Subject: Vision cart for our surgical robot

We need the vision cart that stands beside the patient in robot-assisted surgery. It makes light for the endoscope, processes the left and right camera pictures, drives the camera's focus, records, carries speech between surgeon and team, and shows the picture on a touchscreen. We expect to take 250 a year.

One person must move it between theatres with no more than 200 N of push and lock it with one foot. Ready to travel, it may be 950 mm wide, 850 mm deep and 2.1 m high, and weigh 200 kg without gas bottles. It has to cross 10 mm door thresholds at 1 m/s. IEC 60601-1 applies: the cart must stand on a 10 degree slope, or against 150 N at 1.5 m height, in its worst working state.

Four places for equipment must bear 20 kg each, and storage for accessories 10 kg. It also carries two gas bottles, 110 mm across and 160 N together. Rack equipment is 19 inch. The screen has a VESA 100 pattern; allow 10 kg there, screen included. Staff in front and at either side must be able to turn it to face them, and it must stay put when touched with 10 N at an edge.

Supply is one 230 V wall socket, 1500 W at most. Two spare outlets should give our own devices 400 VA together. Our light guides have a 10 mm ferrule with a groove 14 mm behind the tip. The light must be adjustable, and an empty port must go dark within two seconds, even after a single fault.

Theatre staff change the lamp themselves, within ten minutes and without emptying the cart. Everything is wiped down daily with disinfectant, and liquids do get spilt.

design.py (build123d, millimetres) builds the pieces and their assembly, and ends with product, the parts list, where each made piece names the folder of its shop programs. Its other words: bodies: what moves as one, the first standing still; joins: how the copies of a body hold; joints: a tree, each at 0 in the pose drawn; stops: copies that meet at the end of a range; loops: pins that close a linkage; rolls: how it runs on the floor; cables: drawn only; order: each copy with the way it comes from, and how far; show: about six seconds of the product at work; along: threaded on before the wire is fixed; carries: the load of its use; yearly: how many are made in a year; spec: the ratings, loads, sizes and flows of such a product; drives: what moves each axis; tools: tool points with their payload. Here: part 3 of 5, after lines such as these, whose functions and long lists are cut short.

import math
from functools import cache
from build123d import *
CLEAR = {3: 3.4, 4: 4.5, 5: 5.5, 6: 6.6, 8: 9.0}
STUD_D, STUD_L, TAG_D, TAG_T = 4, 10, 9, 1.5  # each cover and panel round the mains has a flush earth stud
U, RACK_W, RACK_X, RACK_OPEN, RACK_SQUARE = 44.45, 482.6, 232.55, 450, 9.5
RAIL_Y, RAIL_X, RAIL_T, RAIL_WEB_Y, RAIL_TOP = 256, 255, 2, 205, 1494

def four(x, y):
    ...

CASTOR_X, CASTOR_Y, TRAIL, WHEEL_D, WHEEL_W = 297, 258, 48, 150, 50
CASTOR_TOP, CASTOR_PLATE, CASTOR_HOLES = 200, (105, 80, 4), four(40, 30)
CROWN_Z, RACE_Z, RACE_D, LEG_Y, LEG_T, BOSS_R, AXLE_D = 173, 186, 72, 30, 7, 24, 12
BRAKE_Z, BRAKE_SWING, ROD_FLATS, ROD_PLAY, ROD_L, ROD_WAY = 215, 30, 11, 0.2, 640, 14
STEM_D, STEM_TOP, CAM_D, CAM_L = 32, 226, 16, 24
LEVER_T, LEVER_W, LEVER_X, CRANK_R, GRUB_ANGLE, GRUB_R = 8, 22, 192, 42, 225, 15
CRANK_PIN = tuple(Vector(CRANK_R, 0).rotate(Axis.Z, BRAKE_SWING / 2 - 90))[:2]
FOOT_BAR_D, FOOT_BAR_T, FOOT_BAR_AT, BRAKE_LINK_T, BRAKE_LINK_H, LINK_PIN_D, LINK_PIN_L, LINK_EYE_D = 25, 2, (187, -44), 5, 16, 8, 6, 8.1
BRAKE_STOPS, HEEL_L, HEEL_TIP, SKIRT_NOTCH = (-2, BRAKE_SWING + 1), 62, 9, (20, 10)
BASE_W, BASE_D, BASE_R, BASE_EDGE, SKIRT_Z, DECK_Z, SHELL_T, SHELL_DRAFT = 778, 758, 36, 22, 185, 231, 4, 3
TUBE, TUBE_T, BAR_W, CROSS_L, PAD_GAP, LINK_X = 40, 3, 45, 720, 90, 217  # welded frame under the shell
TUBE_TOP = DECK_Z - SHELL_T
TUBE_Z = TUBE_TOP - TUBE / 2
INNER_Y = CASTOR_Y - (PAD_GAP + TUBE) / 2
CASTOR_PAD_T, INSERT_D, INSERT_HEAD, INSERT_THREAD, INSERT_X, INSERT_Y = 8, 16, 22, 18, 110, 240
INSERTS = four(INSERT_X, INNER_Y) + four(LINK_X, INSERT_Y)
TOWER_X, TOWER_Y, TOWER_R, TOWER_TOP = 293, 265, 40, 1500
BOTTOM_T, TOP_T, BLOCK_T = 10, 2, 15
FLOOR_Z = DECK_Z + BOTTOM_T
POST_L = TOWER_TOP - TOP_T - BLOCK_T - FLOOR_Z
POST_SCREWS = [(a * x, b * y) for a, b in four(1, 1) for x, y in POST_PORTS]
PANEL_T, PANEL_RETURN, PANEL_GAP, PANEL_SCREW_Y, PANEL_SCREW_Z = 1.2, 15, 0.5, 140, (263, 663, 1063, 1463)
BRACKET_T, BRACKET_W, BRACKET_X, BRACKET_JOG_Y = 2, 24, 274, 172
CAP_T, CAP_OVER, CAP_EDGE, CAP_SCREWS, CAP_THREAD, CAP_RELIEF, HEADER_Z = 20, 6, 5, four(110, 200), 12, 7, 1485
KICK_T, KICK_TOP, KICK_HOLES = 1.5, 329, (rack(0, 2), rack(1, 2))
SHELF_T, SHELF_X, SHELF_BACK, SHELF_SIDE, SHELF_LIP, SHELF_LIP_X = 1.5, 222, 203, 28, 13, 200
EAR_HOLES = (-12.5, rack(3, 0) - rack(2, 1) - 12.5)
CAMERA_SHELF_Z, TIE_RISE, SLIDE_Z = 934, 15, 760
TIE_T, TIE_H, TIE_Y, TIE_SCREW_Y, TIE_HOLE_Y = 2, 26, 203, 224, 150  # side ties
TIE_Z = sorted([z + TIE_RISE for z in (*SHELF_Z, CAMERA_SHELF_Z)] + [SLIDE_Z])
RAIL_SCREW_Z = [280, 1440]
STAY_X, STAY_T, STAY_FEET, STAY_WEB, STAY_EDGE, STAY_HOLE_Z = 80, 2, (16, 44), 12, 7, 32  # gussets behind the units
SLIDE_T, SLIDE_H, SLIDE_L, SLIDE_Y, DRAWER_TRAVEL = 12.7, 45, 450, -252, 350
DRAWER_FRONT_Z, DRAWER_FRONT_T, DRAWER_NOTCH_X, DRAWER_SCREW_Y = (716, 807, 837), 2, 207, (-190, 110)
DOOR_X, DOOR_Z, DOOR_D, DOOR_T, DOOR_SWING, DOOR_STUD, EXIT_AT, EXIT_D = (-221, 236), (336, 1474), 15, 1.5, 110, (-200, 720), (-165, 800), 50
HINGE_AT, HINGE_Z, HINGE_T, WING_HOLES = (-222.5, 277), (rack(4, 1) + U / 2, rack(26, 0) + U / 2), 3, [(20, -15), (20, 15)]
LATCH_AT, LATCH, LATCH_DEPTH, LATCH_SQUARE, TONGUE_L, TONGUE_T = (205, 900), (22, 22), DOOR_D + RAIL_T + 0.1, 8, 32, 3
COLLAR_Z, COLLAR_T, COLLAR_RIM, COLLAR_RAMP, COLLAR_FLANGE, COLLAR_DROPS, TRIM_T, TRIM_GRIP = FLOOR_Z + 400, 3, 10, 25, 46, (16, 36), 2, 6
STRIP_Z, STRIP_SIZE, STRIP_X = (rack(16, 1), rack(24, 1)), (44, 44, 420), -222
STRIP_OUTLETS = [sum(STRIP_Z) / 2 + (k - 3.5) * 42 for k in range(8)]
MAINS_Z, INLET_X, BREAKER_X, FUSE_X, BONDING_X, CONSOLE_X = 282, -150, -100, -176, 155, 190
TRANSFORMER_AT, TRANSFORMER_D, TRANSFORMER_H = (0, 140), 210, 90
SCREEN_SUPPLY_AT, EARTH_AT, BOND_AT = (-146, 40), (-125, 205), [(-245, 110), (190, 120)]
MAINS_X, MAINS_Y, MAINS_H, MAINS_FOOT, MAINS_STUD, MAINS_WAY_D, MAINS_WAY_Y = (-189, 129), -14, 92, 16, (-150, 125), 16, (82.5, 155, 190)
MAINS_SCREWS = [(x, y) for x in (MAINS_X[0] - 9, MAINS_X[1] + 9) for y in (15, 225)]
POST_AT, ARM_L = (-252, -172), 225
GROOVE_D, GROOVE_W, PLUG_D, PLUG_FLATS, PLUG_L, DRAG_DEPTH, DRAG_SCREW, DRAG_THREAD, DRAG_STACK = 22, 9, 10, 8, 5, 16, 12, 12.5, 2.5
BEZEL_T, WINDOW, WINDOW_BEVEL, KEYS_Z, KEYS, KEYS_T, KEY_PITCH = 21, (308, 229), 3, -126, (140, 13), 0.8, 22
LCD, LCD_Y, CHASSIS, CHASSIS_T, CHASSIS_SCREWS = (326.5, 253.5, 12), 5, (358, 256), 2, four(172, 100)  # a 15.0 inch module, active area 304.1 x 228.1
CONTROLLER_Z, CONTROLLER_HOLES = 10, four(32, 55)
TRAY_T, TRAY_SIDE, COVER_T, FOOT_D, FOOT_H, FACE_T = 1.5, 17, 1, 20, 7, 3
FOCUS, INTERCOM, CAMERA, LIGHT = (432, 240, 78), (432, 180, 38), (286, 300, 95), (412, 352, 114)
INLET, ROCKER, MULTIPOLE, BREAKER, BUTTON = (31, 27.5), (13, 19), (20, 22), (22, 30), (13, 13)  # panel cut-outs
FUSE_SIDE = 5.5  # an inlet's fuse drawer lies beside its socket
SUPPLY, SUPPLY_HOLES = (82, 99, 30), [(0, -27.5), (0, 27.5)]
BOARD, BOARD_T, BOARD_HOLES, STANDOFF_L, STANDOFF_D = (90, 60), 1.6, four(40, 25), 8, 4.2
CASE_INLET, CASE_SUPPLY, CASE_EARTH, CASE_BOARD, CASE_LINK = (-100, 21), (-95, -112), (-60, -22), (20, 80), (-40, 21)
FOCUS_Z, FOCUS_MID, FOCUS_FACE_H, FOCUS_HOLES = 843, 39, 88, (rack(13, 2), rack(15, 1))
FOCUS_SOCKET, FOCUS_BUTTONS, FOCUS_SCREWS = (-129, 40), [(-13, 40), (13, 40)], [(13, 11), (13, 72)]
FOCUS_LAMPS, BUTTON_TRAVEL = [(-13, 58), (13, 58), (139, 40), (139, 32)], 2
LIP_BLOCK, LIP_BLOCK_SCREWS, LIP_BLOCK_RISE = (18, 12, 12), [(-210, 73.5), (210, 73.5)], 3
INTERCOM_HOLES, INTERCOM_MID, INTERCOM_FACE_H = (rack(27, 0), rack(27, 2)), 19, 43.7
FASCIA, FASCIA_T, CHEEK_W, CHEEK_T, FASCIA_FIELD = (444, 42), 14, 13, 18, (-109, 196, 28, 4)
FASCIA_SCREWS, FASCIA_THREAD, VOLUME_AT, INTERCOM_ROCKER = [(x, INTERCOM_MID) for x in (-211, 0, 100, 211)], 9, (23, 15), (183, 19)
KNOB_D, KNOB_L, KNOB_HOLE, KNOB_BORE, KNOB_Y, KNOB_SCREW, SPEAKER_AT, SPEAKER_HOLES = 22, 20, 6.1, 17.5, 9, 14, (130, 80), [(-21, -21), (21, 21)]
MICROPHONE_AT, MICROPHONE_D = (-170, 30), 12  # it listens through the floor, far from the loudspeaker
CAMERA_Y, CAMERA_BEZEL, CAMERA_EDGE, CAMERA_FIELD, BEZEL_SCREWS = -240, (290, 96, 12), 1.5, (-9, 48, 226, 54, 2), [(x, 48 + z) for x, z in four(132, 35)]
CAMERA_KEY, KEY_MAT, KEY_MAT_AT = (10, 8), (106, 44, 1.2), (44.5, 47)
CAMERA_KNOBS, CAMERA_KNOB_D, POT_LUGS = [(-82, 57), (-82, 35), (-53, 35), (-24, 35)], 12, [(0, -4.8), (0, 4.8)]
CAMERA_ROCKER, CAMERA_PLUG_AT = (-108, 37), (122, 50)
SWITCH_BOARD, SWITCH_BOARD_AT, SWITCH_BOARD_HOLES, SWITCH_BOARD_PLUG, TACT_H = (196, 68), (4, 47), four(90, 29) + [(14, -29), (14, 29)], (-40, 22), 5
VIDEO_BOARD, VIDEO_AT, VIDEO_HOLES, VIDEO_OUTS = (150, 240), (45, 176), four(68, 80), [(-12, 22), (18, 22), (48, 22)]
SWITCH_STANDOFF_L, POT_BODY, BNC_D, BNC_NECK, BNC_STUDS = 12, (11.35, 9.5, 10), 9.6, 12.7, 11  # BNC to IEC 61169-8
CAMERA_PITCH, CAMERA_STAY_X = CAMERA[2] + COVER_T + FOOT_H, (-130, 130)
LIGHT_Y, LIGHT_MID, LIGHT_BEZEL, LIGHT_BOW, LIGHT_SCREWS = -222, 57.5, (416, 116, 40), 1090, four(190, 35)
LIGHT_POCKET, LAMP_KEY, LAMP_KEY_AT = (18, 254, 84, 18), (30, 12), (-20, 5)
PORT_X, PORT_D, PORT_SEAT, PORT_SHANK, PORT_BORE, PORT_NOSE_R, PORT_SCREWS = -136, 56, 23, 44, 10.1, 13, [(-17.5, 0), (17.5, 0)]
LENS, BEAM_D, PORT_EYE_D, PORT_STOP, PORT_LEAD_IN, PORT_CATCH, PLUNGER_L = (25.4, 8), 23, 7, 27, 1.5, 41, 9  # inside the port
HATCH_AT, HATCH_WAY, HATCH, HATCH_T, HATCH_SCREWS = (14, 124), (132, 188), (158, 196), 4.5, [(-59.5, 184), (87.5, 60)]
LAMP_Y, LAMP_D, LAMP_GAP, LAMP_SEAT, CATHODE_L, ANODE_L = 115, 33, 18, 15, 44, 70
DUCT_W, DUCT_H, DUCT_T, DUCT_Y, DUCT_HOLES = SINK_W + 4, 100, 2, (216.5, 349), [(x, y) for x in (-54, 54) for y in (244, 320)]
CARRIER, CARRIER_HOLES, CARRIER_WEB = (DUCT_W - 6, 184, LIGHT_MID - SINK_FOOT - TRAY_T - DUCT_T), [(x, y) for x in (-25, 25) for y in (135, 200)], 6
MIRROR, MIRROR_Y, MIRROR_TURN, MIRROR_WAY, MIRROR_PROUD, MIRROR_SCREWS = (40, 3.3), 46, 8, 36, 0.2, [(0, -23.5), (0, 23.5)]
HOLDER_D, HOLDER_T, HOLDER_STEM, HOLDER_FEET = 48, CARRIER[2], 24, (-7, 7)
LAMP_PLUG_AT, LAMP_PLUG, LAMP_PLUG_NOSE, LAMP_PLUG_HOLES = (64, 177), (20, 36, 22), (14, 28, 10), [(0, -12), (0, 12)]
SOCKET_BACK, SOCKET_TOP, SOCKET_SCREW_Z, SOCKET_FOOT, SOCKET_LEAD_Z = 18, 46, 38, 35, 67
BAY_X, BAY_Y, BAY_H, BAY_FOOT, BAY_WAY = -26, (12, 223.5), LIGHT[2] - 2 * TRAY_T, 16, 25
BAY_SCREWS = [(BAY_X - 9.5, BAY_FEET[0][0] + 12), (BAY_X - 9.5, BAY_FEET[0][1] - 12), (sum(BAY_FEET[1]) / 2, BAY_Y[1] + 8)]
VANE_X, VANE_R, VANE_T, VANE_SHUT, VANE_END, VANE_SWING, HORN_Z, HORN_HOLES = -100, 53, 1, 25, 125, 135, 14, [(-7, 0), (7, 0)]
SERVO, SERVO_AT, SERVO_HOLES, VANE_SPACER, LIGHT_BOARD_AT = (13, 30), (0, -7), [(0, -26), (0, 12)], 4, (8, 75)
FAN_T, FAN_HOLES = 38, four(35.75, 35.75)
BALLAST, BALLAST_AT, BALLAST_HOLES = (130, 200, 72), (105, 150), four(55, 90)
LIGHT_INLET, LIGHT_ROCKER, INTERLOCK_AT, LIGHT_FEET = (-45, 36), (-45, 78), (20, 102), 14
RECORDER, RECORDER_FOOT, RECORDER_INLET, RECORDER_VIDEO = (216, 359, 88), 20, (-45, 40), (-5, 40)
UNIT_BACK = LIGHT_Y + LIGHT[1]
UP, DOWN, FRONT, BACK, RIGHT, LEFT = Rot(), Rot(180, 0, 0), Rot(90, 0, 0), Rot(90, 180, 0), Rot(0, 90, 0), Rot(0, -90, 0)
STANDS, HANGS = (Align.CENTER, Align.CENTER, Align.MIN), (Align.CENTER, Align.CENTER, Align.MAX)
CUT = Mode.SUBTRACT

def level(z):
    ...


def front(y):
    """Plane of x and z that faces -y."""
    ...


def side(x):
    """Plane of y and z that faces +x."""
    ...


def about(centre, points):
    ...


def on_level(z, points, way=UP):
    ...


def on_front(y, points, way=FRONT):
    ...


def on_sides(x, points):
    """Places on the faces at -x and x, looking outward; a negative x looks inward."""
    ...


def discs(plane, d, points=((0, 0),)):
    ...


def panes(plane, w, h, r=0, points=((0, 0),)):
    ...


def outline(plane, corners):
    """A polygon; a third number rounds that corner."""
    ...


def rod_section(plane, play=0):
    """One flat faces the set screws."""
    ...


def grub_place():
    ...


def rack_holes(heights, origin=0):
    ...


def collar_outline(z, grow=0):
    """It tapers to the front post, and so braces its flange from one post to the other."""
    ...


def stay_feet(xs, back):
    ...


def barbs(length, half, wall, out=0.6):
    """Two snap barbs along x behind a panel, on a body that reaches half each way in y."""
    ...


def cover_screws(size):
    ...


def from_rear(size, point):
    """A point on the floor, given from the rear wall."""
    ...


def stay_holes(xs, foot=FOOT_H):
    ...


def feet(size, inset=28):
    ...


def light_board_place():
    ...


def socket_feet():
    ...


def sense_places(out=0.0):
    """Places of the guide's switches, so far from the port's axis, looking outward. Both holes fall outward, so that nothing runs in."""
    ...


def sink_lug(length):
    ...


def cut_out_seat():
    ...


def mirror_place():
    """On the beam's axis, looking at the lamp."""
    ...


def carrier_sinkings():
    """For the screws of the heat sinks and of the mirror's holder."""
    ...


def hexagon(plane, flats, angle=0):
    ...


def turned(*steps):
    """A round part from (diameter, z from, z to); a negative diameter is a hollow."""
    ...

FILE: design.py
def make_castor_plate():
    low = CASTOR_TOP - CASTOR_PLATE[2]
    with BuildPart() as part:
        extrude(panes(level(low), *CASTOR_PLATE[:2], 8), CASTOR_PLATE[2])
        extrude(discs(level(low), CLEAR[8], CASTOR_HOLES), CASTOR_PLATE[2], mode=CUT)
        add(turned((RACE_D, RACE_Z, low), (30, CROWN_Z + 3, RACE_Z), (44, CROWN_Z, CROWN_Z + 3), (STEM_D, low, STEM_TOP)))
        extrude(discs(side(0), CAM_D + 0.1, [(0, BRAKE_Z)]), STEM_D, both=True, mode=CUT)
        extrude(discs(side(0), CAM_D + 3.1, [(0, BRAKE_Z)]), 4.05, both=True, mode=CUT)
    return part.part


def rod_sleeve(play, *steps):
    """A bought part on the brake rod, from (diameter, length)."""
    with BuildPart() as part:
        for d, length in steps:
            extrude(discs(side(0), d), length / 2, both=True)
        extrude(rod_section(side(0), play), CAM_L, both=True, mode=CUT)
    return part.part


def make_castor_fork():
    """Trails along x."""
    axle, out = (TRAIL, WHEEL_D / 2), LEG_Y + LEG_T
    with BuildPart() as leg:
        with BuildSketch(front(-LEG_Y)):
            with Locations(axle):
                Circle(BOSS_R)
                Rectangle(2 * BOSS_R, WHEEL_D, rotation=22, align=(Align.CENTER, Align.MIN))
        extrude(amount=LEG_T)
        fillet(leg.edges().group_by(Axis.Y)[0] + leg.faces().sort_by(Axis.Y)[0].edges(), 4)
        split(bisect_by=level(CROWN_Z + 5), keep=Keep.BOTTOM)
        with Locations(*on_front(-out, [axle])):
            Cone(BOSS_R - 5, 6, 8, align=STANDS)
            Cylinder(4, 12, align=STANDS)
    with BuildPart() as part:
        add(leg.part)
        mirror(about=Plane.XZ)
        extrude(discs(level(CROWN_Z), RACE_D), RACE_Z - CROWN_Z)
        extrude(panes(level(CROWN_Z), 46, 2 * out - 4, 0, [(8, 0)]), 5)
        extrude(discs(front(0), AXLE_D, [axle]), LEG_Y, both=True)
        add(turned((30.1, CROWN_Z + 3, RACE_Z), (44.2, CROWN_Z, CROWN_Z + 2.95)), mode=CUT)
        extrude(discs(level(CROWN_Z), 30.1), 5, mode=CUT)
    return part.part


def make_castor_wheel():
    r, w, rim = WHEEL_D / 2, WHEEL_W / 2, WHEEL_D / 3
    with BuildPart() as part:
        with BuildSketch(Plane.XZ):
            with BuildLine():
                Polyline((rim, w), (rim - 2, w - 6), (16, w - 6), (14, LEG_Y - 0.2), (AXLE_D / 2 + 0.05, LEG_Y - 0.2), (AXLE_D / 2 + 0.05, 0), (r, 0), (r, 6))
                TangentArc((r, 6), (rim + 5, w), tangent=(0, 1))
                Line((rim + 5, w), (rim, w))
            make_face()
            mirror(about=Plane.XZ)
        revolve()
    return part.part


def make_drag_spring():
    """Two nested pairs of disc springs, rim to rim, as they are pressed."""
    h = DRAG_STACK
    with BuildPart() as part:
        revolve(outline(Plane.XZ, [(2.1, 0), (3, 0), (PLUG_D / 2, 0.1), (PLUG_D / 2, h - 0.1), (3, h), (2.1, h)]))
    return part.part


def make_hinge_leaf():
    """About the hinge's pin; it lies on the rack rail."""
    y, x, h = RAIL_Y - HINGE_AT[1], -RACK_X - HINGE_AT[0], U / 2 + 10
    with BuildPart() as part:
        extrude(panes(front(y), 17, 2 * h, 2, [(-9.5, 0)]), -HINGE_T)
        extrude(outline(level(0), [(-4, y), (-1, y), (-1, 0), (-4, 0)]), 2 - h)
        add(turned((9, -h, 0), (5, 0, h), (8, h, h + 2)))
        extrude(discs(front(y), CLEAR[6], [(x, -U / 2), (x, U / 2)]), -HINGE_T, mode=CUT)
    return part.part


def make_hinge_wing():
    y, h = RAIL_Y + DOOR_D - HINGE_AT[1], U / 2 + 10
    with BuildPart() as part:
        extrude(panes(front(y), 24, 50, 2, [(18, 0)]), -HINGE_T)
        extrude(outline(level(0.05), [(1, y), (9, y), (9, y + HINGE_T), (1, 0)]), 22)
        add(turned((9, 0.05, h - 0.05)))
        extrude(discs(level(0), 5.1), h, mode=CUT)
        extrude(discs(front(y), CLEAR[5], WING_HOLES), -HINGE_T, mode=CUT)
    return part.part

def make_slide_track():
    """Along y from its front end, with its back at x = 0."""
    h = SLIDE_H / 2
    half = [(0, h), (-11, h, 2), (-11, h - 7), (-9.5, h - 7), (-9.5, h - 3), (-5, h - 3)]
    with BuildPart() as part:
        extrude(outline(front(0), half + [(x, -z, *r) for x, z, *r in half[::-1]]), -SLIDE_L)
        extrude(panes(front(SLIDE_L), 6, 2 * h - 16, 0, [(-8, 0)]), 5)
        extrude(panes(front(0), 2, 7, 0, [(-5.8, 0)]), -10)
        extrude(discs(side(0), 4, [(s * TIE_HOLE_Y - SLIDE_Y, 0) for s in (-1, 1)]), -5, mode=CUT)
    return part.part


def make_slide_runner():
    h = SLIDE_H / 2
    half = [(-5.1, h - 3.1), (-9.4, h - 3.1), (-9.4, h - 8), (-SLIDE_T, h - 8)]
    with BuildPart() as part:
        extrude(outline(front(0), half + [(x, -z) for x, z in half[::-1]]), 5 - SLIDE_L)
        extrude(panes(front(0), 4, 8, 0, [(-5, 0)]), -DRAWER_TRAVEL - 10, mode=CUT)
        extrude(discs(side(-SLIDE_T), 4, [(y - SLIDE_Y, 0) for y in DRAWER_SCREW_Y]), 5.7, mode=CUT)
    return part.part


def snap_in(cut_out, depth, wall=TRAY_T, flange=2.0):
    """Bezel, body and barbs of a part that snaps into a panel whose face is z = 0; the barbs stand on its sides in x."""
    w, h = cut_out
    with BuildPart() as part:
        extrude(panes(level(0), w + 3, h + 3, 1.5), flange)
        extrude(panes(level(0), w - 0.2, h - 0.2, 1.6), -depth)
        add(barbs(h / 2, w / 2 - 0.1, wall).rotate(Axis.Z, 90))
    return part.part


def iec_face(plane):
    """The keyed outline of IEC 60320 C13 and C14."""
    return outline(plane, [(-11.5, -8, 1), (11.5, -8, 1), (11.5, 3), (6.5, 8), (-6.5, 8), (-11.5, 3)])


def make_mains_inlet():
    with BuildPart() as part:
        with Locations((-FUSE_SIDE, 0)):
            add(snap_in(INLET, 18))
        extrude(iec_face(level(2).rotated((0, 0, -90))), -16, mode=CUT)
        extrude(panes(level(2), 7, 22, 1, [(-15, 0)]), 1)
        extrude(panes(level(-18), 0.8, 4.8, 0, [(-7, -2), (7, -2), (0, 3)]), -6)
    return part.part


def make_boot(cut_out):
    """Pulled over the live tabs of a snap-in part, which stretches it by 5%."""
    w, h = (0.95 * (size - 0.2) for size in cut_out)
    with BuildPart() as part:
        extrude(panes(level(-8), w + 6, h + 6, 4), -25)
        extrude(panes(level(-8), w, h, 1.6), -22, mode=CUT)
        extrude(panes(level(-8), w - 5, 11.5, 1), -25, mode=CUT)
    return part.part


def make_mains_plug():
    with BuildPart() as part:
        extrude(iec_face(level(2)), -15)
        extrude(panes(level(2), 26, 19, 3), 24, taper=4)
        extrude(discs(level(26), 10), 8)
    return part.part


def make_rocker(cut_out=ROCKER):
    w, h = cut_out
    with BuildPart() as part:
        add(snap_in(cut_out, 14))
        extrude(outline(side(0), [(-h / 2 + 1, 2), (h / 2 - 1, 2), (h / 2 - 1, 5.5), (0, 3), (-h / 2 + 1, 3)]), w / 2 - 1.5, both=True)
        extrude(panes(level(-14), 0.8, 4, 0, four(3, 4)), -6)
    return part.part


def make_multipole_socket():
    with BuildPart() as part:
        add(snap_in(MULTIPOLE, 22))
        extrude(discs(level(2), 16), -10, mode=CUT)
        extrude(discs(level(-8), 12), 8)
    return part.part


def make_button_body():
    with BuildPart() as part:
        add(snap_in(BUTTON, 20, FACE_T, 3))
        extrude(panes(level(3), 10.1, 10.1), -8 - BUTTON_TRAVEL, mode=CUT)
        extrude(panes(level(-3), 11.1, 11.1), -2 - BUTTON_TRAVEL, mode=CUT)
    return part.part


def make_button_cap():
    with BuildPart() as part:
        extrude(panes(level(-3), 10, 10), 9)
        extrude(panes(level(-3), 11, 11), -2)
        fillet(part.edges().group_by(Axis.Z)[-1], 0.8)
    return part.part


def make_door_latch():
    with BuildPart() as part:
        add(snap_in(LATCH, LATCH_DEPTH - 0.1, DOOR_T, 3))
        extrude(discs(level(3), 14.1), -3 - LATCH_DEPTH, mode=CUT)
    return part.part


def make_latch_knob():
    with BuildPart() as part:
        add(turned((14, -LATCH_DEPTH, 3.05), (20, 3.05, 6)))
        extrude(panes(level(6), 32, 6, 3), 14, taper=2)
        extrude(panes(level(-LATCH_DEPTH), LATCH_SQUARE, LATCH_SQUARE, 0.5), 0.2 - TONGUE_T)
        extrude(discs(level(0.2 - TONGUE_T - LATCH_DEPTH), 5), 12, mode=CUT)
    return part.part


def make_latch_tongue():
    with BuildPart() as part:
        extrude(panes(level(-LATCH_DEPTH), TONGUE_L + 10, 19, 5, [(5 - TONGUE_L / 2, 0)]), -TONGUE_T)
        extrude(panes(level(-LATCH_DEPTH), LATCH_SQUARE + 0.1, LATCH_SQUARE + 0.1), -TONGUE_T, mode=CUT)
    return part.part


def make_lamp_key():
    """Three keys in a row: dimmer, lamp, brighter."""
    (w, h), top = LAMP_KEY, LIGHT_BEZEL[2]
    with BuildPart() as part:
        extrude(panes(level(LIGHT_POCKET[3]), w - 0.4, h - 0.4, 3), top - LIGHT_POCKET[3])
        fillet(part.edges().group_by(Axis.Z)[-1], 1)
        extrude(panes(level(top), 0.5, h, 0, [(-w / 6, 0), (w / 6, 0)]), -3, mode=CUT)
        extrude(panes(level(LIGHT_POCKET[3]), w + 6, h + 10, 2), -LIGHT_POCKET[3])
    return part.part


def make_servo_case():
    with BuildPart() as part:
        extrude(panes(level(-17), *SERVO, 1, [SERVO_AT]), 25)
        extrude(panes(level(0), SERVO[0], SERVO[1] + 16, 2, [SERVO_AT]), 3)
        extrude(discs(level(0), 3, SERVO_HOLES), 3, mode=CUT)
        add(turned((6.1, 4, 8), (8.1, 2, 4)), mode=CUT)
    return part.part


def make_servo_horn():
    with BuildPart() as part:
        add(turned((8, 2.05, 3.95), (6, 3.95, HORN_Z - 3), (20, HORN_Z - 3, HORN_Z)))
        extrude(discs(level(HORN_Z), 3, HORN_HOLES), -3, mode=CUT)
    return part.part


def make_lamp_plug():
    with BuildPart() as part:
        add(block_with_threads(LAMP_PLUG, 3, LAMP_PLUG_HOLES, 8))
        extrude(panes(level(LAMP_PLUG[2]), *LAMP_PLUG_NOSE[:2], 3), LAMP_PLUG_NOSE[2])
        chamfer(part.edges().group_by(Axis.Z)[-1], 1.5)
    return part.part


def socket_screws():
    return [Pos(SOCKET_BACK, y, SOCKET_SCREW_Z) * RIGHT for _, y in LAMP_PLUG_HOLES]


def make_lamp_socket():
    (w, d, h), mouth = LAMP_PLUG_NOSE, LAMP_PLUG[2] + 0.5
    with BuildPart() as part:
        extrude(panes(level(mouth), SOCKET_BACK + 11, 40, 2, [((SOCKET_BACK - 11) / 2, 0)]), SOCKET_TOP - mouth)
        extrude(panes(level(mouth), w + 0.6, d + 0.6, 3), h, mode=CUT)
        with Locations(*socket_screws()):
            Cylinder(1.5, 8, align=HANGS, mode=CUT)
    return part.part


def block_with_threads(size, d, holes, depth):
    with BuildPart() as part:
        Box(*size, align=STANDS)
        fillet(part.edges().filter_by(Axis.Y), 1.5)
        extrude(discs(level(0), d, holes), depth, mode=CUT)
    return part.part


def make_supply():
    w, d, h = SUPPLY
    with BuildPart() as part:
        add(block_with_threads(SUPPLY, 3, SUPPLY_HOLES, 7))
        extrude(panes(level(h), w - 8, 14, 0, [(0, d / 2 - 7)]), -14, mode=CUT)
        extrude(panes(level(h), 50, 3, 0, [(0, y) for y in range(-36, 25, 10)]), -1, mode=CUT)
    return part.part


def make_ballast():
    with BuildPart() as part:
        add(block_with_threads(BALLAST, 4, BALLAST_HOLES, 8))
        extrude(panes(level(BALLAST[2]), 6, BALLAST[1], 0, [(x, 0) for x in range(-50, 51, 10)]), -20, mode=CUT)
    return part.part


def make_video_board():
    """With its spacers, screened signal processors, and BNC sockets for two outputs and the genlock."""
    outs = [(x - VIDEO_AT[0], z - TRAY_T) for x, z in VIDEO_OUTS]
    with BuildPart() as part:
        extrude(discs(level(0), 7, VIDEO_HOLES), 8)
        extrude(panes(level(8), *VIDEO_BOARD), BOARD_T)
        extrude(discs(level(0), 3, VIDEO_HOLES), 7, mode=CUT)
        extrude(panes(level(8), 36, 50, 1, [(x, -60) for x in (-44, 0, 44)]), 12)
        extrude(panes(level(8), 30, 30, 0, [(-30, 20), (30, 20)]), 5)
        extrude(panes(level(8), 15, 16, 0, [(x, VIDEO_BOARD[1] / 2 - 8) for x, _ in outs]), 20)
        extrude(discs(front(VIDEO_BOARD[1] / 2), BNC_NECK, outs), -7)
        extrude(discs(front(VIDEO_BOARD[1] / 2), BNC_D, outs), -18)
        with Locations(*on_front(VIDEO_BOARD[1] / 2 + 13, outs, UP)):
            Cylinder(0.9, BNC_STUDS)
    return part.part


def make_level_control():
    """A 9 mm potentiometer with its M7 bush and knob, standing on the board."""
    w, d, h = POT_BODY
    with BuildPart() as part:
        extrude(panes(level(0), w, d, 0.5, [(0.8, 0)]), h)
        add(turned((7, h, h + 5), (6, h + 5, h + 6), (CAMERA_KNOB_D, h + 6, SWITCH_STANDOFF_L + 18)))
    return part.part


def make_screen_controller():
    with BuildPart() as part:
        extrude(panes(level(0), 74, 120), BOARD_T)
        extrude(discs(level(0), 3.2, CONTROLLER_HOLES), BOARD_T, mode=CUT)
        extrude(panes(level(0), 28, 28, 0, [(0, -20), (0, 15)]), 5)
        extrude(panes(level(0), 24, 12, 0, [(0, 53)]), 11)
    return part.part


def make_lcd():
    with BuildPart() as part:
        extrude(panes(front(0), *LCD[:2], 4), -LCD[2])
    return part.part


def make_keypad():
    with BuildPart() as part:
        extrude(panes(level(0), *KEYS, 3), KEYS_T)
        extrude(panes(level(KEYS_T), 12, 7, 3, [((k - 2.5) * KEY_PITCH, 0) for k in range(6)]), 1)
    return part.part


def make_speaker():
    with BuildPart() as part:
        extrude(panes(level(0), 50, 50, 3), 5)
        revolve(outline(Plane.XZ, [(0, 5), (23, 5), (13, 13), (13, 21), (0, 21)]))
        revolve(outline(Plane.XZ, [(0, 0), (21, 0), (6, 8), (0, 8)]), mode=CUT)
        extrude(discs(level(0), 3, SPEAKER_HOLES), 5, mode=CUT)
    return part.part


def make_fan():
    with BuildPart() as part:
        extrude(panes(level(0), 80, 80, 4), FAN_T)
        extrude(discs(level(0), 76), FAN_T, mode=CUT)
        extrude(discs(level(0), 4.4, FAN_HOLES), FAN_T, mode=CUT)
        Cylinder(17, FAN_T - 1, align=STANDS)
        Box(78, 4, 3, align=STANDS)
        Box(4, 78, 3, align=STANDS)
        for k in range(7):
            with Locations(Rot(0, 0, k * 360 / 7) * Pos(25, 0, FAN_T / 2 + 2) * Rot(40, 0, 0)):
                Box(21, 20, 1.2)
    return part.part


def make_cut_out():
    with BuildPart() as part:
        extrude(hexagon(level(0), 16), 4)
        add(turned((4, -5, 0), (15, 4, 11)))
    return part.part


def make_interlock():
    """The cover presses its plunger."""
    with BuildPart() as part:
        extrude(panes(level(0), 28, 16, 2), -10)
        extrude(discs(front(0), 3, [(6, -5)]), INTERLOCK_AT[1] - LIGHT[2])
        extrude(discs(level(0), 3, [(-11, 0), (11, 0)]), -10, mode=CUT)
    return part.part


def make_transformer():
    r = TRANSFORMER_D / 2
    with BuildPart() as part:
        revolve(outline(Plane.XZ, [(CLEAR[8] / 2, 0), (r, 0, 14), (r, TRANSFORMER_H, 14), (45, TRANSFORMER_H), (32, TRANSFORMER_H - 10), (CLEAR[8] / 2, TRANSFORMER_H - 10)]))
    return part.part


def make_power_strip():
    """Eight IEC 60320 outlets that face +x."""
    w, d, h = STRIP_SIZE
    mid = sum(STRIP_Z) / 2
    with BuildPart() as part:
        extrude(panes(level(0), w, d, 3, [(0, -d / 2)]), h / 2, both=True)
        for z in STRIP_OUTLETS:
            extrude(iec_face(Plane((w / 2, -d / 2, z - mid), (0, 1, 0), (1, 0, 0))), -16, mode=CUT)
        extrude(discs(side(w / 2), 9, [(-d / 2, h / 2 - 24)]), 5)  # the breaker's button
        extrude(discs(front(0), 6, [(-RACK_X - STRIP_X, z - mid) for z in STRIP_Z]), 11, mode=CUT)
    return part.part


def make_recorder():
    w, d, h = RECORDER
    with BuildPart() as part:
        extrude(panes(front(0), w, h, 2, [(0, h / 2)]), -d)
        extrude(discs(level(0), 20, about((0, d / 2), four(85, d / 2 - 24))), -RECORDER_FOOT)
        # Seam behind the front, and beads along the sides
        extrude(panes(side(-w / 2), 1, h, 0, [(14, h / 2)]), 0.8, mode=CUT)
        extrude(panes(side(w / 2), 1, h, 0, [(14, h / 2)]), -0.8, mode=CUT)
        extrude(panes(front(24), 1.6, 2, 0, [(s * w / 2, z) for s in (-1, 1) for z in (24, 48, 56, 74)]), 48 - d, mode=CUT)
        # Cassette door, display and panel lines
        extrude(panes(front(0), 132, 26, 2, [(0, 70)]), -1.5, mode=CUT)
        extrude(panes(front(0), 120, 14, 1, [(0, 70)]), -5, mode=CUT)
        extrude(panes(front(0), 86, 16, 1, [(0, 38)]), -2, mode=CUT)
        extrude(panes(front(0), w - 4, 1, 0, [(0, 52)]), -0.8, mode=CUT)
        extrude(panes(front(0), 1, 50, 0, [(-47, 27), (47, 27)]), -0.8, mode=CUT)
        # Keys, level knobs and jacks
        extrude(panes(front(0), 11, 10, 1, [((k - 2.5) * 15, 13) for k in range(6)]), 2.5)
        extrude(panes(front(0), 7, 6, 1, [(x, z) for x in (68, 81, 94) for z in (11, 24, 37)]), 2)
        extrude(panes(front(0), 11, 8, 1, [(x, z) for x in (-86, 88) for z in (63, 78)]), 2)
        extrude(discs(front(0), 9, [(x, 31) for x in (-93, -76, -59)]), 7)
        extrude(discs(front(0), 6, [(x, 11) for x in (-93, -76, -59)]), 2)
        # Mains inlet, video input and the threads for its stays
        extrude(iec_face(Plane(on_front(d, [RECORDER_INLET], BACK)[0])), -16, mode=CUT)
        extrude(discs(front(d), BNC_D, [RECORDER_VIDEO]), -14)
        extrude(discs(front(d), 3, stay_holes((-STAY_X, STAY_X), RECORDER_FOOT)), 6, mode=CUT)
    return part.part


def make_led():
    with BuildPart() as part:
        add(turned((3.8, 0, 1), (3, 1, 5.1)))
        fillet(part.edges().group_by(Axis.Z)[-1], 1.3)
        Box(3, 0.5, 4, align=HANGS)
    return part.part


def make_edge_trim():
    """As it lies round the rim of the tank collar."""
    with BuildPart() as part:
        extrude(collar_outline(TRIM_T, TRIM_T), -COLLAR_T - 2 * TRIM_T)
        extrude(collar_outline(0), -COLLAR_T, mode=CUT)
        extrude(collar_outline(TRIM_T, -TRIM_GRIP), -COLLAR_T - 2 * TRIM_T, mode=CUT)
        split(bisect_by=side(TOWER_X + 30))
    return part.part


def make_grommet(d, wall, lip=2):
    return turned((d + 2 * lip, -2, 0), (d, 0, wall), (d + 6, wall, wall + 2.5), (6 - d, -2, wall + 2.5))


# ---------------------------------------------------------------- where each copy stands, in the order of assembly
PLACES, JOINS, STOPS, LOOPS = {}, [], [], []
BODIES, JOINTS = {"cart": []}, []
ABOVE, BELOW, AHEAD, BEHIND = (0, 0, 1), (0, 0, -1), (0, -1, 0), (0, 1, 0)
HALF_TURN = Rot(0, 0, 180)
SCREW_NAMES = {"ISO7380": "Button screw", "ISO4762": "Cap screw", "ISO10642": "Countersunk screw", "ISO4017": "Hexagon bolt", "ISO4026": "Set screw"}
SCREWS = {}


def last(name, back=0):
    return f"{name}-{len(PLACES[name]) - back}"


def along(place, z=1):
    """A place's own z axis."""
    return tuple(round(v, 4) + 0 for v in (place * Pos(0, 0, z)).position - place.position)


def within(origin, places):
    return [origin * place for place in places]


def put(name, places, way=1, travel=40, join=None, path=None):
    """Sets copies of a piece and gives the steps that bring them in: from way, or from 1 or -1 along their own z."""
    steps = {}
    for place in places if isinstance(places, list) else [places]:
        PLACES.setdefault(name, []).append(place)
        steps.setdefault(way if isinstance(way, tuple) else along(place, way), []).append(last(name))
        if join:
            JOINS.append([last(name), *join])
    return [{"put": copies, **({"path": path} if path else {"from": source, "travel": travel})} for source, copies in steps.items()]


def screws(d, length, places, standard="ISO7380", travel=None, path=None):
    name = f"{SCREW_NAMES[standard]} M{d}x{length}"
    SCREWS[name] = (standard, d, length)
    return put(name, places, travel=travel or length + 2, path=path)


def unit(*steps):
    """The parts of one bought unit go in together."""
    return [{**steps[0], "put": [copy for step in steps for copy in step["put"]]}]


def group(name, steps, way, travel):
    return [{"group": name, "steps": steps}, {"put": ["@" + name], "from": way, "travel": travel}]


def moving(body, steps):
    BODIES.setdefault(body, []).extend(copy for step in steps for copy in step.get("put", []) if copy[0] != "@")
    for step in steps:
        moving(body, step.get("steps", []))
    return steps


def joint(name, kind, on, place, axis, ends=None, between=None, **more):
    """A joint that moves the body of its name; between: the two copies that meet at each end of its range."""
    JOINTS.append({"name": name, "type": kind, "on": on, "moves": name, "at": tuple(place.position), "axis": axis, **({"range": ends} if ends else {}), **more})
    STOPS.extend({"joint": name, "at": end, "between": between} for end in (ends if between else ()))


def clinch(d, places, sheet):
    return put(f"Clinch nut M{d}", places, 1, 10, (sheet, "press"))


def earth_stud(place, wall, sheet):
    """Pressed in flush at place; behind the sheet, its nut clamps the terminal of an earth lead on a masked spot."""
    return put("Earth stud", place, -1, 12, (sheet, "press")) + put("Earth tag M4", place * Pos(0, 0, wall), travel=120) + put("Nut M4", place * Pos(0, 0, wall + TAG_T), travel=120)


def base_frame():
    steps = put("Inner tube", on_level(TUBE_Z, [(0, -INNER_Y), (0, INNER_Y)]), ABOVE)
    steps += put("Side tube", on_level(TUBE_Z, [(-LINK_X, 0), (LINK_X, 0)], Rot(0, 0, 90)), ABOVE, 60, ("Inner tube-1", "weld"))
    JOINS.extend([f"Side tube-{k}", "Inner tube-2", "weld"] for k in (1, 2))
    for k, s, outer, width in ((1, -1, "Outer tube", TUBE), (2, 1, "Rear bar", BAR_W)):
        inner = f"Inner tube-{k}"
        steps += put("Tower insert", on_level(TUBE_TOP, [(x, s * INNER_Y) for x in (-INSERT_X, INSERT_X)]), ABOVE, 50, (inner, "weld"))
        for x in (-LINK_X, LINK_X):
            steps += put("Gusset tube", Pos(x, s * CASTOR_Y, TUBE_Z) * Rot(0, 0, 90 * s), ABOVE, 60, (inner, "weld"))
            steps += put("Tower insert", Pos(x, s * INSERT_Y, TUBE_TOP), ABOVE, 50, (last("Gusset tube"), "weld"))
        steps += put("Castor pad", on_level(CASTOR_TOP, [(x, s * CASTOR_Y) for x in (-CASTOR_X, CASTOR_X)]), BELOW, 30, (inner, "weld"))
        steps += put(outer, Pos(0, s * (CASTOR_Y + (PAD_GAP + width) / 2), TUBE_Z), (0, s, 0))
        JOINS.extend([last(name, back), last(outer), "weld"] for name in ("Gusset tube", "Castor pad") for back in (0, 1))
    return steps


def castor(name, x, y, angle):
    pivot = Pos(x * CASTOR_X, y * CASTOR_Y)
    fork = pivot * Rot(0, 0, angle)
    axle = fork * Pos(TRAIL, 0, WHEEL_D / 2) * FRONT
    swivel = name + " swivel"
    parts = put("Castor plate", pivot, BELOW) + moving(swivel, put("Castor fork", fork)) + moving(name + " wheel", put("Castor wheel", axle))
    parts += moving("brake" if y > 0 else "front brake", put("Castor cam", pivot * Pos(0, 0, BRAKE_Z)))
    joint(swivel, "hinge", "cart", pivot * Pos(0, 0, RACE_Z), ABOVE)
    joint(name + " wheel", "hinge", swivel, axle, along(axle))
    steps = unit(*parts)
    for u, v in sorted(CASTOR_HOLES, key=lambda hole: -y * hole[1]):  # each bolt, with threadlocker, comes up beside the fork and slides in over its crown
        way = [(0, 0, -12.3), (math.copysign(12, u), 0, 0), (0, -38 * y - v, 0), (0, 0, -150)]
        steps += screws(8, 12, pivot * Pos(u, v, CASTOR_TOP - CASTOR_PLATE[2]) * DOWN, "ISO4017", path=way)
    return steps


def brake():
    """Trodden down with about 130 N, the bar locks wheel and swivel of all four castors; a toe under it lifts it again, until its levers meet the rear bar."""
    ahead, behind, axis, link_x = Pos(0, -CASTOR_Y, BRAKE_Z), Pos(0, CASTOR_Y, BRAKE_Z), (-1, 0, 0), LEVER_X - (LEVER_T + LINK_PIN_L) / 2
    levers, crank, flat = [behind * Pos(x, 0) for x in (-LEVER_X, LEVER_X)], ahead * Pos(LEVER_X, 0), Rot(GRUB_ANGLE % 60 - 30, 0, 0)
    grubs = lambda places: screws(5, 10, [place * grub_place() * Pos(0, 0, ROD_FLATS / 2 + 10 - GRUB_R) for place in places], "ISO4026")  # with threadlocker
    bar = put("Brake lever", levers, ABOVE) + put("Foot bar", behind * Pos(0, *FOOT_BAR_AT), ABOVE, 40, ("Brake lever-1", "weld"))
    JOINS.append(["Foot bar-1", "Brake lever-2", "weld"])
    steps = moving("brake", group("brake bar", bar, BELOW, 60) + put("Brake rod", behind * flat, (1, 0, 0), ROD_L + 20) + grubs(levers))
    rod = put("Brake crank", crank, BELOW, 60) + put("Rod collar", ahead * Pos(-LEVER_X, 0), BELOW, 60, ("Brake rod-2", "clamp"))
    steps += moving("front brake", rod + put("Brake rod", ahead * flat, (1, 0, 0), ROD_L + 20) + grubs([crank]))
    steps += moving("brake link", put("Brake link", Pos(link_x, CRANK_PIN[0], BRAKE_Z + CRANK_PIN[1]), BELOW))
    for body, origin in (("brake", behind), ("front brake", ahead)):
        steps += moving(body, put("Link pin", origin * Pos(LEVER_X - LEVER_T / 2 - LINK_PIN_L, *CRANK_PIN) * LEFT, travel=25))
    joint("brake", "hinge", "cart", behind, axis, BRAKE_STOPS, holds_by=["Castor cam-3", "Castor plate-3"])
    STOPS.extend({"joint": "brake", "at": end, "between": ["Brake lever-1", frame]} for end, frame in zip(BRAKE_STOPS, ("Rear bar-1", "Inner tube-2")))
    joint("brake link", "hinge", "brake", behind * Pos(link_x, *CRANK_PIN), axis)
    joint("front brake", "hinge", "cart", ahead, axis)
    LOOPS.append({"between": ["brake link", "front brake"], "at": tuple((ahead * Pos(link_x, *CRANK_PIN)).position), "axis": axis})
    return steps


def tower_frame():
    posts = put("Bottom frame", Pos(0, 0, DECK_Z))
    posts += put("Power supply", Pos(*SCREEN_SUPPLY_AT, FLOOR_Z)) + screws(3, 16, on_level(DECK_Z, about(SCREEN_SUPPLY_AT, SUPPLY_HOLES), DOWN), "ISO10642")
    corners = [Pos(0, 0, FLOOR_Z), Pos(0, 0, FLOOR_Z) * HALF_TURN]
    posts += put("Tank post", corners[0]) + put("Corner post A", corners[1]) + put("Corner post B", corners[0]) + put("Front tank post", corners[1])
    posts += screws(6, 30, on_level(DECK_Z, POST_SCREWS, DOWN), "ISO10642")  # with threadlocker
    steps = group("posts", posts, ABOVE, 60) + screws(8, 25, on_level(FLOOR_Z, INSERTS), "ISO4762")
    steps += put("Isolation transformer", Pos(*TRANSFORMER_AT, FLOOR_Z)) + screws(8, 90, Pos(*TRANSFORMER_AT, FLOOR_Z + TRANSFORMER_H - 10), "ISO4762")
    steps += put("Earth tag M6", on_level(FLOOR_Z, [EARTH_AT, *BOND_AT])) + screws(6, 10, on_level(FLOOR_Z + TAG_T, [EARTH_AT, *BOND_AT]))
    nuts = lambda z: on_sides(PANEL_T + BRACKET_T - TOWER_X, [(-PANEL_SCREW_Y, z), (PANEL_SCREW_Y, z)])
    for nut in nuts(PANEL_SCREW_Z[0]):
        x, y, _ = nut.position
        bracket = put("Panel bracket", Pos(math.copysign(BRACKET_X, x), y, FLOOR_Z) * Rot(0, 0, 180 * (x < 0)))
        bracket += clinch(5, nut, last("Panel bracket"))
        steps += group(last("Panel bracket").lower(), bracket, ABOVE, 40)
    steps += screws(5, 10, on_level(FLOOR_Z + BRACKET_T, four(BRACKET_X, PANEL_SCREW_Y)))
    for name, place, x, y in (("Rack rail A", corners[0], 1, 1), ("Rack rail A", corners[1], -1, -1), ("Rack rail B", corners[0], -1, 1), ("Rack rail B", corners[1], 1, -1)):
        rail = put(name, place)
        rail += put("Cage nut", on_front(y * (RAIL_Y - RAIL_T), [(x * RACK_X, z) for z in (REAR_HOLES + HINGE_HOLES * (x < 0) if y > 0 else FRONT_HOLES)], FRONT if y > 0 else BACK), 1, 10, (last(name), "clamp"))
        steps += group(last(name).lower(), rail, ABOVE, RAIL_TOP - FLOOR_Z)
    steps += screws(6, 12, on_sides(RAIL_T - RAIL_X, [(s * TIE_SCREW_Y, z) for s in (-1, 1) for z in RAIL_SCREW_Z]))
    steps += put("Side tie", [Pos(0, 0, z) for z in TIE_Z], (-1, 0, 0), 60) + put("Side tie", [Pos(0, 0, z) * HALF_TURN for z in TIE_Z], (1, 0, 0), 60)
    steps += screws(6, 12, on_sides(RAIL_T + TIE_T - RAIL_X, [(s * TIE_SCREW_Y, z) for s in (-1, 1) for z in TIE_Z]))
    for place in [Pos(0, 0, z) * turn for z in PANEL_SCREW_Z[1:-1] for turn in (UP, HALF_TURN, DOWN, DOWN * HALF_TURN)]:
        bracket = put("Side bracket", place) + clinch(5, place * Pos(TOWER_X - PANEL_T - BRACKET_T, PANEL_SCREW_Y) * LEFT, last("Side bracket"))
        steps += group(last("Side bracket").lower(), bracket, along(place * LEFT), 100) + screws(6, 12, place * Pos(RAIL_X - RAIL_T - BRACKET_T, TIE_SCREW_Y) * LEFT, travel=30)
    low, high = Pos(0, 0, FLOOR_Z + POST_L), Pos(0, 0, TOWER_TOP - TOP_T)
    steps += put("Corner block", [low, low * HALF_TURN, high * DOWN, high * DOWN * HALF_TURN], ABOVE)
    frame = put("Top frame", Pos(0, 0, TOWER_TOP)) + clinch(5, nuts(PANEL_SCREW_Z[-1]), "Top frame-1")
    steps += group("top frame", frame, ABOVE, 60) + screws(6, 35, on_level(TOWER_TOP, POST_SCREWS), "ISO4762")
    steps += screws(6, 12, on_front(-RAIL_Y - TOP_T, rack_holes([HEADER_Z])) + on_front(RAIL_Y + TOP_T, rack_holes([HEADER_Z]), BACK))
    steps += put("Top grommet", Pos(*POST_AT, TOWER_TOP - TOP_T), 1, 15, ("Top frame-1", "snap"))
    return steps + put("Cap", Pos(0, 0, TOWER_TOP)) + screws(5, 12, on_level(TOWER_TOP - TOP_T, CAP_SCREWS, DOWN), travel=70)


def mains():
    face, z = RAIL_Y + KICK_T, MAINS_Z
    panel = put("Inlet panel", Pos(0, RAIL_Y, FLOOR_Z) * HALF_TURN) + earth_stud(INLET_STUD_AT, KICK_T, "Inlet panel-1")
    panel += put("Mains inlet", on_front(face, [(INLET_X, z)], BACK), join=("Inlet panel-1", "snap"))
    panel += put("Circuit breaker", on_front(face, [(BREAKER_X, z)], BACK), join=("Inlet panel-1", "snap"))
    panel += put("Inlet boot", on_front(face, [(INLET_X + FUSE_SIDE, z)], BACK), -1, join=("Mains inlet-1", "press"))
    panel += put("Breaker boot", on_front(face, [(BREAKER_X, z)], BACK), -1, join=("Circuit breaker-1", "press"))
    panel += put("Multipole socket", on_front(face, [(CONSOLE_X, z)], BACK), join=("Inlet panel-1", "snap"))
    panel += put("Bonding pin", on_front(face, [(BONDING_X, z)], BACK)) + put("Earth tag M6", on_front(RAIL_Y, [(BONDING_X, z)])) + put("Nut M6", on_front(RAIL_Y - TAG_T, [(BONDING_X, z)]))
    panel += put("Fuse holder", on_front(face, [(FUSE_X, z)], BACK)) + put("Socket nut", on_front(RAIL_Y, [(FUSE_X, z)]))
    steps = group("inlet panel", panel, BEHIND, 60) + screws(6, 12, on_front(face, rack_holes(KICK_HOLES), BACK))
    lid = put("Mains cover", Pos(0, 0, FLOOR_Z)) + earth_stud(MAINS_STUD_AT, COVER_T, "Mains cover-1")
    lid += put("Mains grommet", [Pos(MAINS_X[0], y, z) * LEFT for y in MAINS_WAY_Y], 1, 15, ("Mains cover-1", "snap"))
    steps += group("mains cover", lid, ABOVE, MAINS_H + 10) + screws(5, 10, on_level(FLOOR_Z + COVER_T, MAINS_SCREWS))
    kick = put("Kick panel", Pos(0, -RAIL_Y, FLOOR_Z)) + earth_stud(KICK_STUD_AT, KICK_T, "Kick panel-1")
    steps += group("kick panel", kick, AHEAD, 40) + screws(6, 12, on_front(-face, rack_holes(KICK_HOLES)))
    holes = [(-RACK_X, z) for z in STRIP_Z]
    steps += put("Power strip", Pos(STRIP_X, RAIL_Y - RAIL_T, sum(STRIP_Z) / 2), (1, 0, 0), 80)
    return steps + put("Washer M6", on_front(RAIL_Y, holes, BACK)) + screws(6, 12, on_front(RAIL_Y + 3, holes, BACK))


def case_tray(at, size, name, stay_xs=()):
    """A tray with its earth stud and the nuts for its cover and stays."""
    nuts = on_sides(TRAY_T - size[0] / 2, cover_screws(size)) + on_front(size[1] - TRAY_T, stay_holes(stay_xs))
    return put(name + " tray", at) + clinch(3, within(at, nuts), last(name + " tray")) + earth_stud(at * Pos(*from_rear(size, CASE_EARTH)), TRAY_T, last(name + " tray"))


def case_mains(at, size, name, inlet=CASE_INLET):
    return put("Mains inlet", within(at, on_front(size[1], [inlet], BACK)), join=(last(name + " tray"), "snap"))


def case_supply(at, size):
    point = from_rear(size, CASE_SUPPLY)
    return put("Power supply", at * Pos(*point, TRAY_T), travel=120) + screws(3, 6, within(at, on_level(0, about(point, SUPPLY_HOLES), DOWN)))


def case_cover(at, size, name):
    lid = put(name + " cover", at) + earth_stud(at * Pos(*from_rear(size, CASE_EARTH), size[2] + COVER_T) * DOWN, COVER_T, last(name + " cover"))
    return group(last(name + " cover").lower(), lid, ABOVE, size[2] + 10) + screws(3, 6, within(at, on_sides(size[0] / 2 + COVER_T, cover_screws(size))))


def round_socket(place, wall):
    return put("Round socket", place, travel=20) + put("Socket nut", place * Pos(0, 0, -wall) * DOWN, travel=15)


def rack_case_inside(at, size, name):
    holes = about(CASE_BOARD, BOARD_HOLES)
    steps = put("Standoff M3x8", within(at, on_level(0, holes)), -1, 12, (last(name + " tray"), "press"))
    steps += round_socket(at * on_front(size[1], [CASE_LINK], BACK)[0], TRAY_T) + case_mains(at, size, name) + case_supply(at, size)
    return steps + put(name + " board", at * Pos(*CASE_BOARD, STANDOFF_L), travel=90) + screws(3, 6, within(at, on_level(STANDOFF_L + BOARD_T, holes)))


def focus_controller():
    at = FOCUS_AT
    steps = case_tray(at, FOCUS, "Focus") + clinch(3, within(at, on_front(TRAY_T, FOCUS_SCREWS, BACK)), "Focus tray-1")
    steps += put("Focus face", at, AHEAD) + screws(3, 6, within(at, on_front(-FACE_T, FOCUS_SCREWS)))
    steps += put("Lip block", [at * Pos(x, -FACE_T, z) for x, z in LIP_BLOCK_SCREWS], AHEAD) + screws(3, 10, within(at, on_front(TRAY_T, LIP_BLOCK_SCREWS, BACK)))
    steps += round_socket(at * on_front(-FACE_T, [FOCUS_SOCKET])[0], FACE_T + TRAY_T)
    steps += put("Indicator LED", within(at, on_front(1, FOCUS_LAMPS)), -1, 12, ("Focus face-1", "glue"))
    for name, place in zip(("focus in", "focus out"), within(at, on_front(-FACE_T, FOCUS_BUTTONS))):
        steps += unit(*put("Focus button", place, join=("Focus face-1", "snap")), *moving(name, put("Focus button cap", place)))
        joint(name, "slide", "cart", place, BEHIND, (0, BUTTON_TRAVEL), [last("Focus button cap"), last("Focus button")])
    steps += rack_case_inside(at, FOCUS, "Focus") + case_cover(at, FOCUS, "Focus")
    return group("focus controller", steps, AHEAD, 300) + screws(6, 12, on_front(-RAIL_Y - FACE_T, rack_holes(FOCUS_HOLES)))

def intercom():
    at = INTERCOM_AT
    pot, knob = (at * on_front(y, [VOLUME_AT])[0] for y in (TRAY_T, -KNOB_Y))
    steps = case_tray(at, INTERCOM, "Intercom") + put("Intercom face", at, AHEAD)
    steps += unit(*put("Volume control", pot, -1), *moving("volume", put("Volume shaft", pot))) + put("Volume nut", pot * Pos(0, 0, TRAY_T + FACE_T))
    steps += put("Intercom fascia", at * Pos(0, -FACE_T, 0), AHEAD) + screws(3, 12, within(at, on_front(TRAY_T, FASCIA_SCREWS, BACK)))
    steps += put("Mains switch", within(at, on_front(-FACE_T - FASCIA_T, [INTERCOM_ROCKER])), join=("Intercom fascia-1", "snap"))
    steps += moving("volume", put("Volume knob", knob) + screws(3, 8, knob * Pos(0, -KNOB_D / 2, KNOB_SCREW) * FRONT, "ISO4026"))
    joint("volume", "hinge", "cart", pot, BEHIND, (-150, 150), holds_by=["Volume shaft-1", "Volume control-1"])
    steps += put("Loudspeaker", at * Pos(*SPEAKER_AT, TRAY_T)) + screws(3, 6, within(at, on_level(0, about(SPEAKER_AT, SPEAKER_HOLES), DOWN)))
    steps += put("Microphone", at * Pos(*MICROPHONE_AT), 1, 15, ("Intercom tray-1", "snap"))
    steps += rack_case_inside(at, INTERCOM, "Intercom") + case_cover(at, INTERCOM, "Intercom")
    return group("intercom", steps, AHEAD, 250) + screws(6, 12, on_front(-RAIL_Y - FACE_T, rack_holes(INTERCOM_HOLES)))


def camera_unit(name, at):
    holes = about(SWITCH_BOARD_AT, SWITCH_BOARD_HOLES)
    steps = case_tray(at, CAMERA, "Camera", CAMERA_STAY_X) + put("Standoff M3x12", within(at, on_front(0, holes, BACK)), -1, 16, (last("Camera tray"), "press"))
    steps += put("Key mat", within(at, on_front(0, [KEY_MAT_AT]))) + put("Camera bezel", at, AHEAD) + screws(3, 8, within(at, on_front(TRAY_T, BEZEL_SCREWS, BACK)))
    steps += put("Mains switch", within(at, on_front(CAMERA_FIELD[4] - CAMERA_BEZEL[2], [CAMERA_ROCKER])), join=(last("Camera bezel"), "snap"))
    steps += put("Multipole socket", within(at, on_front(-CAMERA_BEZEL[2], [CAMERA_PLUG_AT])), join=(last("Camera bezel"), "snap"))
    board = put("Switch board", within(at, on_front(SWITCH_STANDOFF_L + BOARD_T, [SWITCH_BOARD_AT])))
    board += put("Level control", within(at, on_front(SWITCH_STANDOFF_L, CAMERA_KNOBS)), join=(last("Switch board"), "solder"))
    steps += group(name + " switch board", board, BEHIND, 40) + screws(3, 6, within(at, on_front(SWITCH_STANDOFF_L + BOARD_T, holes, BACK)))
    steps += put("Video board", at * Pos(*VIDEO_AT, TRAY_T), path=[(0, -20, 0), (0, 0, 110)]) + screws(3, 6, within(at, on_level(0, about(VIDEO_AT, VIDEO_HOLES), DOWN)))
    steps += case_mains(at, CAMERA, "Camera") + case_supply(at, CAMERA) + case_cover(at, CAMERA, "Camera")
    steps += put("Rubber foot", within(at, on_level(0, feet(CAMERA))), -1, join=(last("Camera tray"), "glue"))
    return group(name, steps, ABOVE, 150)


def light_source():
    at, d, floor, plug = LIGHT_AT, LIGHT[1], LAMP_FLOOR_AT, LAMP_FLOOR_AT * Pos(*LAMP_PLUG_AT)
    axis = at * Pos(PORT_X, 0, LIGHT_MID)
    steps = case_tray(at, LIGHT, "Light", (-STAY_X, STAY_X)) + clinch(3, within(floor, on_level(-TRAY_T, DUCT_HOLES + socket_feet(), DOWN)), "Light tray-1")
    steps += clinch(3, within(at, on_level(0, BAY_SCREWS, DOWN)), "Light tray-1") + clinch(4, within(floor, on_level(0, HATCH_SCREWS)), "Light tray-1")
    servo, board = at * Pos(VANE_X, TRAY_T, LIGHT_MID) * BACK, at * light_board_place()
    steps += unit(*put("Attenuator servo", servo), *moving("attenuator", put("Servo horn", servo))) + screws(3, 6, within(servo, on_level(-TRAY_T, SERVO_HOLES, DOWN)))
    joint("attenuator", "hinge", "cart", servo, AHEAD, (0, VANE_SWING))
    bezel = put("Light bezel", at * Pos(0, 0, LIGHT_MID)) + put("Lamp key", within(at * Pos(0, 0, LIGHT_MID), on_front(0, [LAMP_KEY_AT])), -1, 50, ("Light bezel-1", "glue"))
    steps += group("light bezel", bezel, AHEAD, 40) + screws(4, 10, within(at, on_front(TRAY_T, about((0, LIGHT_MID), LIGHT_SCREWS), BACK)))
    port = put("Light port", axis * FRONT) + put("Condenser lens", axis * FRONT, -1, 15, ("Light port-1", "glue"))
    port += put("Ball catch", axis * FRONT * Pos(0, -PORT_BORE / 2 - PLUNGER_L - 0.1, PORT_CATCH) * FRONT, travel=26)
    port += put("Guide switch", within(axis * FRONT, sense_places(PORT_BORE / 2 + PLUNGER_L + 0.1)), travel=26)
    steps += group("light port", port, AHEAD, 60) + screws(3, 8, within(axis, on_front(TRAY_T, PORT_SCREWS, BACK)))
    vane = put("Vane spacer", within(servo, on_level(HORN_Z, HORN_HOLES))) + put("Attenuator vane", servo * Pos(0, 0, HORN_Z + VANE_SPACER))
    steps += moving("attenuator", vane + put("Insulating screw M3", within(servo, on_level(HORN_Z + VANE_SPACER + VANE_T, HORN_HOLES))))
    steps += put("Fan", axis * Pos(0, d - TRAY_T, 0) * FRONT) + screws(4, 50, within(axis, on_front(d, FAN_HOLES, BACK)), "ISO4762")
    steps += put("Lock nut M4", within(axis, on_front(d - TRAY_T - FAN_T, FAN_HOLES)))
    steps += put("Lamp duct", floor, travel=130) + screws(3, 6, within(floor, on_level(DUCT_T, DUCT_HOLES)), travel=120)
    socket = put("Socket bracket", plug) + put("Lamp socket", plug, (-1, 0, 0)) + screws(3, 8, [plug * place * Pos(0, 0, BRACKET_T) for place in socket_screws()])
    steps += group("lamp socket", socket, ABOVE, 120) + screws(3, 6, within(floor, on_level(BRACKET_T, socket_feet())))
    wall = put("Bay wall", at * Pos(0, 0, TRAY_T)) + put("Bay grommet", at * Pos(BAY_X - TRAY_T, LAMP_PLUG_AT[1], TRAY_T + SOCKET_LEAD_Z) * RIGHT, 1, 15, ("Bay wall-1", "snap"))
    steps += group("bay wall", wall, ABOVE, 120) + screws(3, 6, within(at, on_level(2 * TRAY_T, BAY_SCREWS)), travel=120)
    steps += put("Standoff M3x8", within(board, on_level(0, BOARD_HOLES)), -1, 12, ("Light tray-1", "press"))
    steps += put("Attenuator board", board * Pos(0, 0, STANDOFF_L), travel=120) + screws(3, 6, within(board, on_level(STANDOFF_L + BOARD_T, BOARD_HOLES)))
    steps += put("Lamp ballast", at * Pos(*BALLAST_AT, TRAY_T), travel=130) + screws(4, 8, within(at, on_level(0, about(BALLAST_AT, BALLAST_HOLES), DOWN)))
    steps += case_mains(at, LIGHT, "Light", LIGHT_INLET) + put("Mains switch", within(at, on_front(d, [LIGHT_ROCKER], BACK)), join=("Light tray-1", "snap"))
    steps += put("Cover interlock", within(at, on_front(d - TRAY_T, [INTERLOCK_AT], BACK)), ABOVE) + screws(3, 10, within(at, on_front(d, about(INTERLOCK_AT, [(-11, 0), (11, 0)]), BACK)))
    steps += case_cover(at, LIGHT, "Light") + put("Rubber foot", within(at, on_level(0, feet(LIGHT, LIGHT_FEET))), -1, join=("Light tray-1", "glue"))
    return group("light source", steps, ABOVE, 60)


def lamp_module():
    """It plugs itself in as it is lifted into the finished cart, and a spare is changed the same way."""
    floor, under = LAMP_FLOOR_AT, -TRAY_T - HATCH_T
    lamp = floor * Pos(0, LAMP_Y, LIGHT_MID - TRAY_T) * FRONT
    steps = put("Xenon lamp", lamp)
    for name, length, way in (("Cathode heat sink", CATHODE_L, AHEAD), ("Lamp heat sink", -ANODE_L, BEHIND)):
        sink = lamp * Pos(0, 0, math.copysign(LAMP_GAP / 2, length))
        steps += put(name, sink, way, 30, ("Xenon lamp-1", "clamp")) + put("Lamp terminal", sink * sink_lug(length)) + screws(3, 16, sink * sink_lug(length) * Pos(0, 0, 1), "ISO4762")
    steps += put("Thermal cut-out", sink * cut_out_seat(), travel=12)
    holder, face = floor * mirror_place(), HOLDER_T / 2
    glass = put("Mirror holder", holder) + put("Hot mirror", holder * Pos(0, 0, face + MIRROR_PROUD - MIRROR[1]))
    glass += put("Mirror washer", within(holder, on_level(face, MIRROR_SCREWS))) + put("Insulating screw M3", within(holder, on_level(face + 1, MIRROR_SCREWS)))
    steps += put("Lamp carrier", floor * Pos(0, 0, DUCT_T), BELOW) + group("hot mirror", glass, AHEAD, 40)
    steps += put("Insulating screw", within(floor, on_level(DUCT_T + CARRIER[2] - CARRIER_WEB, carrier_sinkings(), DOWN))) + put("Lamp shroud", floor, AHEAD, CARRIER[1] + 10)
    steps += put("Lamp hatch", floor, BELOW) + put("Insulating screw", within(floor, on_level(under, CARRIER_HOLES, DOWN)))
    steps += put("Lamp plug", floor * Pos(*LAMP_PLUG_AT)) + screws(3, 12, within(floor, on_level(under, about(LAMP_PLUG_AT, LAMP_PLUG_HOLES), DOWN)))
    return [{"group": "lamp module", "steps": steps}, {"put": ["@lamp module"], "path": [(0, 0, -135), (0, -300, 0)]}] + screws(4, 8, within(floor, on_level(under, HATCH_SCREWS, DOWN)), travel=40)


def stayed(units, sheet, name, z, y, xs, heights):
    """The stays go on a shelf first; its units are set down in front of them."""
    steps = clinch(3, on_level(z - SHELF_T, stay_feet(xs, y), DOWN), sheet) + put(name, [Pos(x, y, z) for x in xs]) + screws(3, 6, on_level(z + STAY_T, stay_feet(xs, y)))
    return steps + units + screws(3, 6, on_front(y + STAY_T, [(x, z + h) for x in xs for h in heights], BACK))


def shelf(name, z, load=None, kind="Shelf"):
    nuts = [(TIE_HOLE_Y, z + TIE_RISE)]
    steps = put(kind, Pos(0, 0, z)) + clinch(4, on_sides(SHELF_T - SHELF_X, nuts), last(kind))
    if load:
        steps += stayed(load(), last(kind), "Unit stay", z, UNIT_BACK, (-STAY_X, STAY_X), [STAY_HOLE_Z])
    else:
        steps += earth_stud(SHELF_STUD_AT, SHELF_T, last(kind))
    steps = group(name, steps, AHEAD, 520) + screws(6, 12, on_front(-RAIL_Y - SHELF_T, rack_holes([z + h for h in EAR_HOLES])))
    return steps + screws(4, 8, on_sides(SHELF_X + TIE_T, nuts))
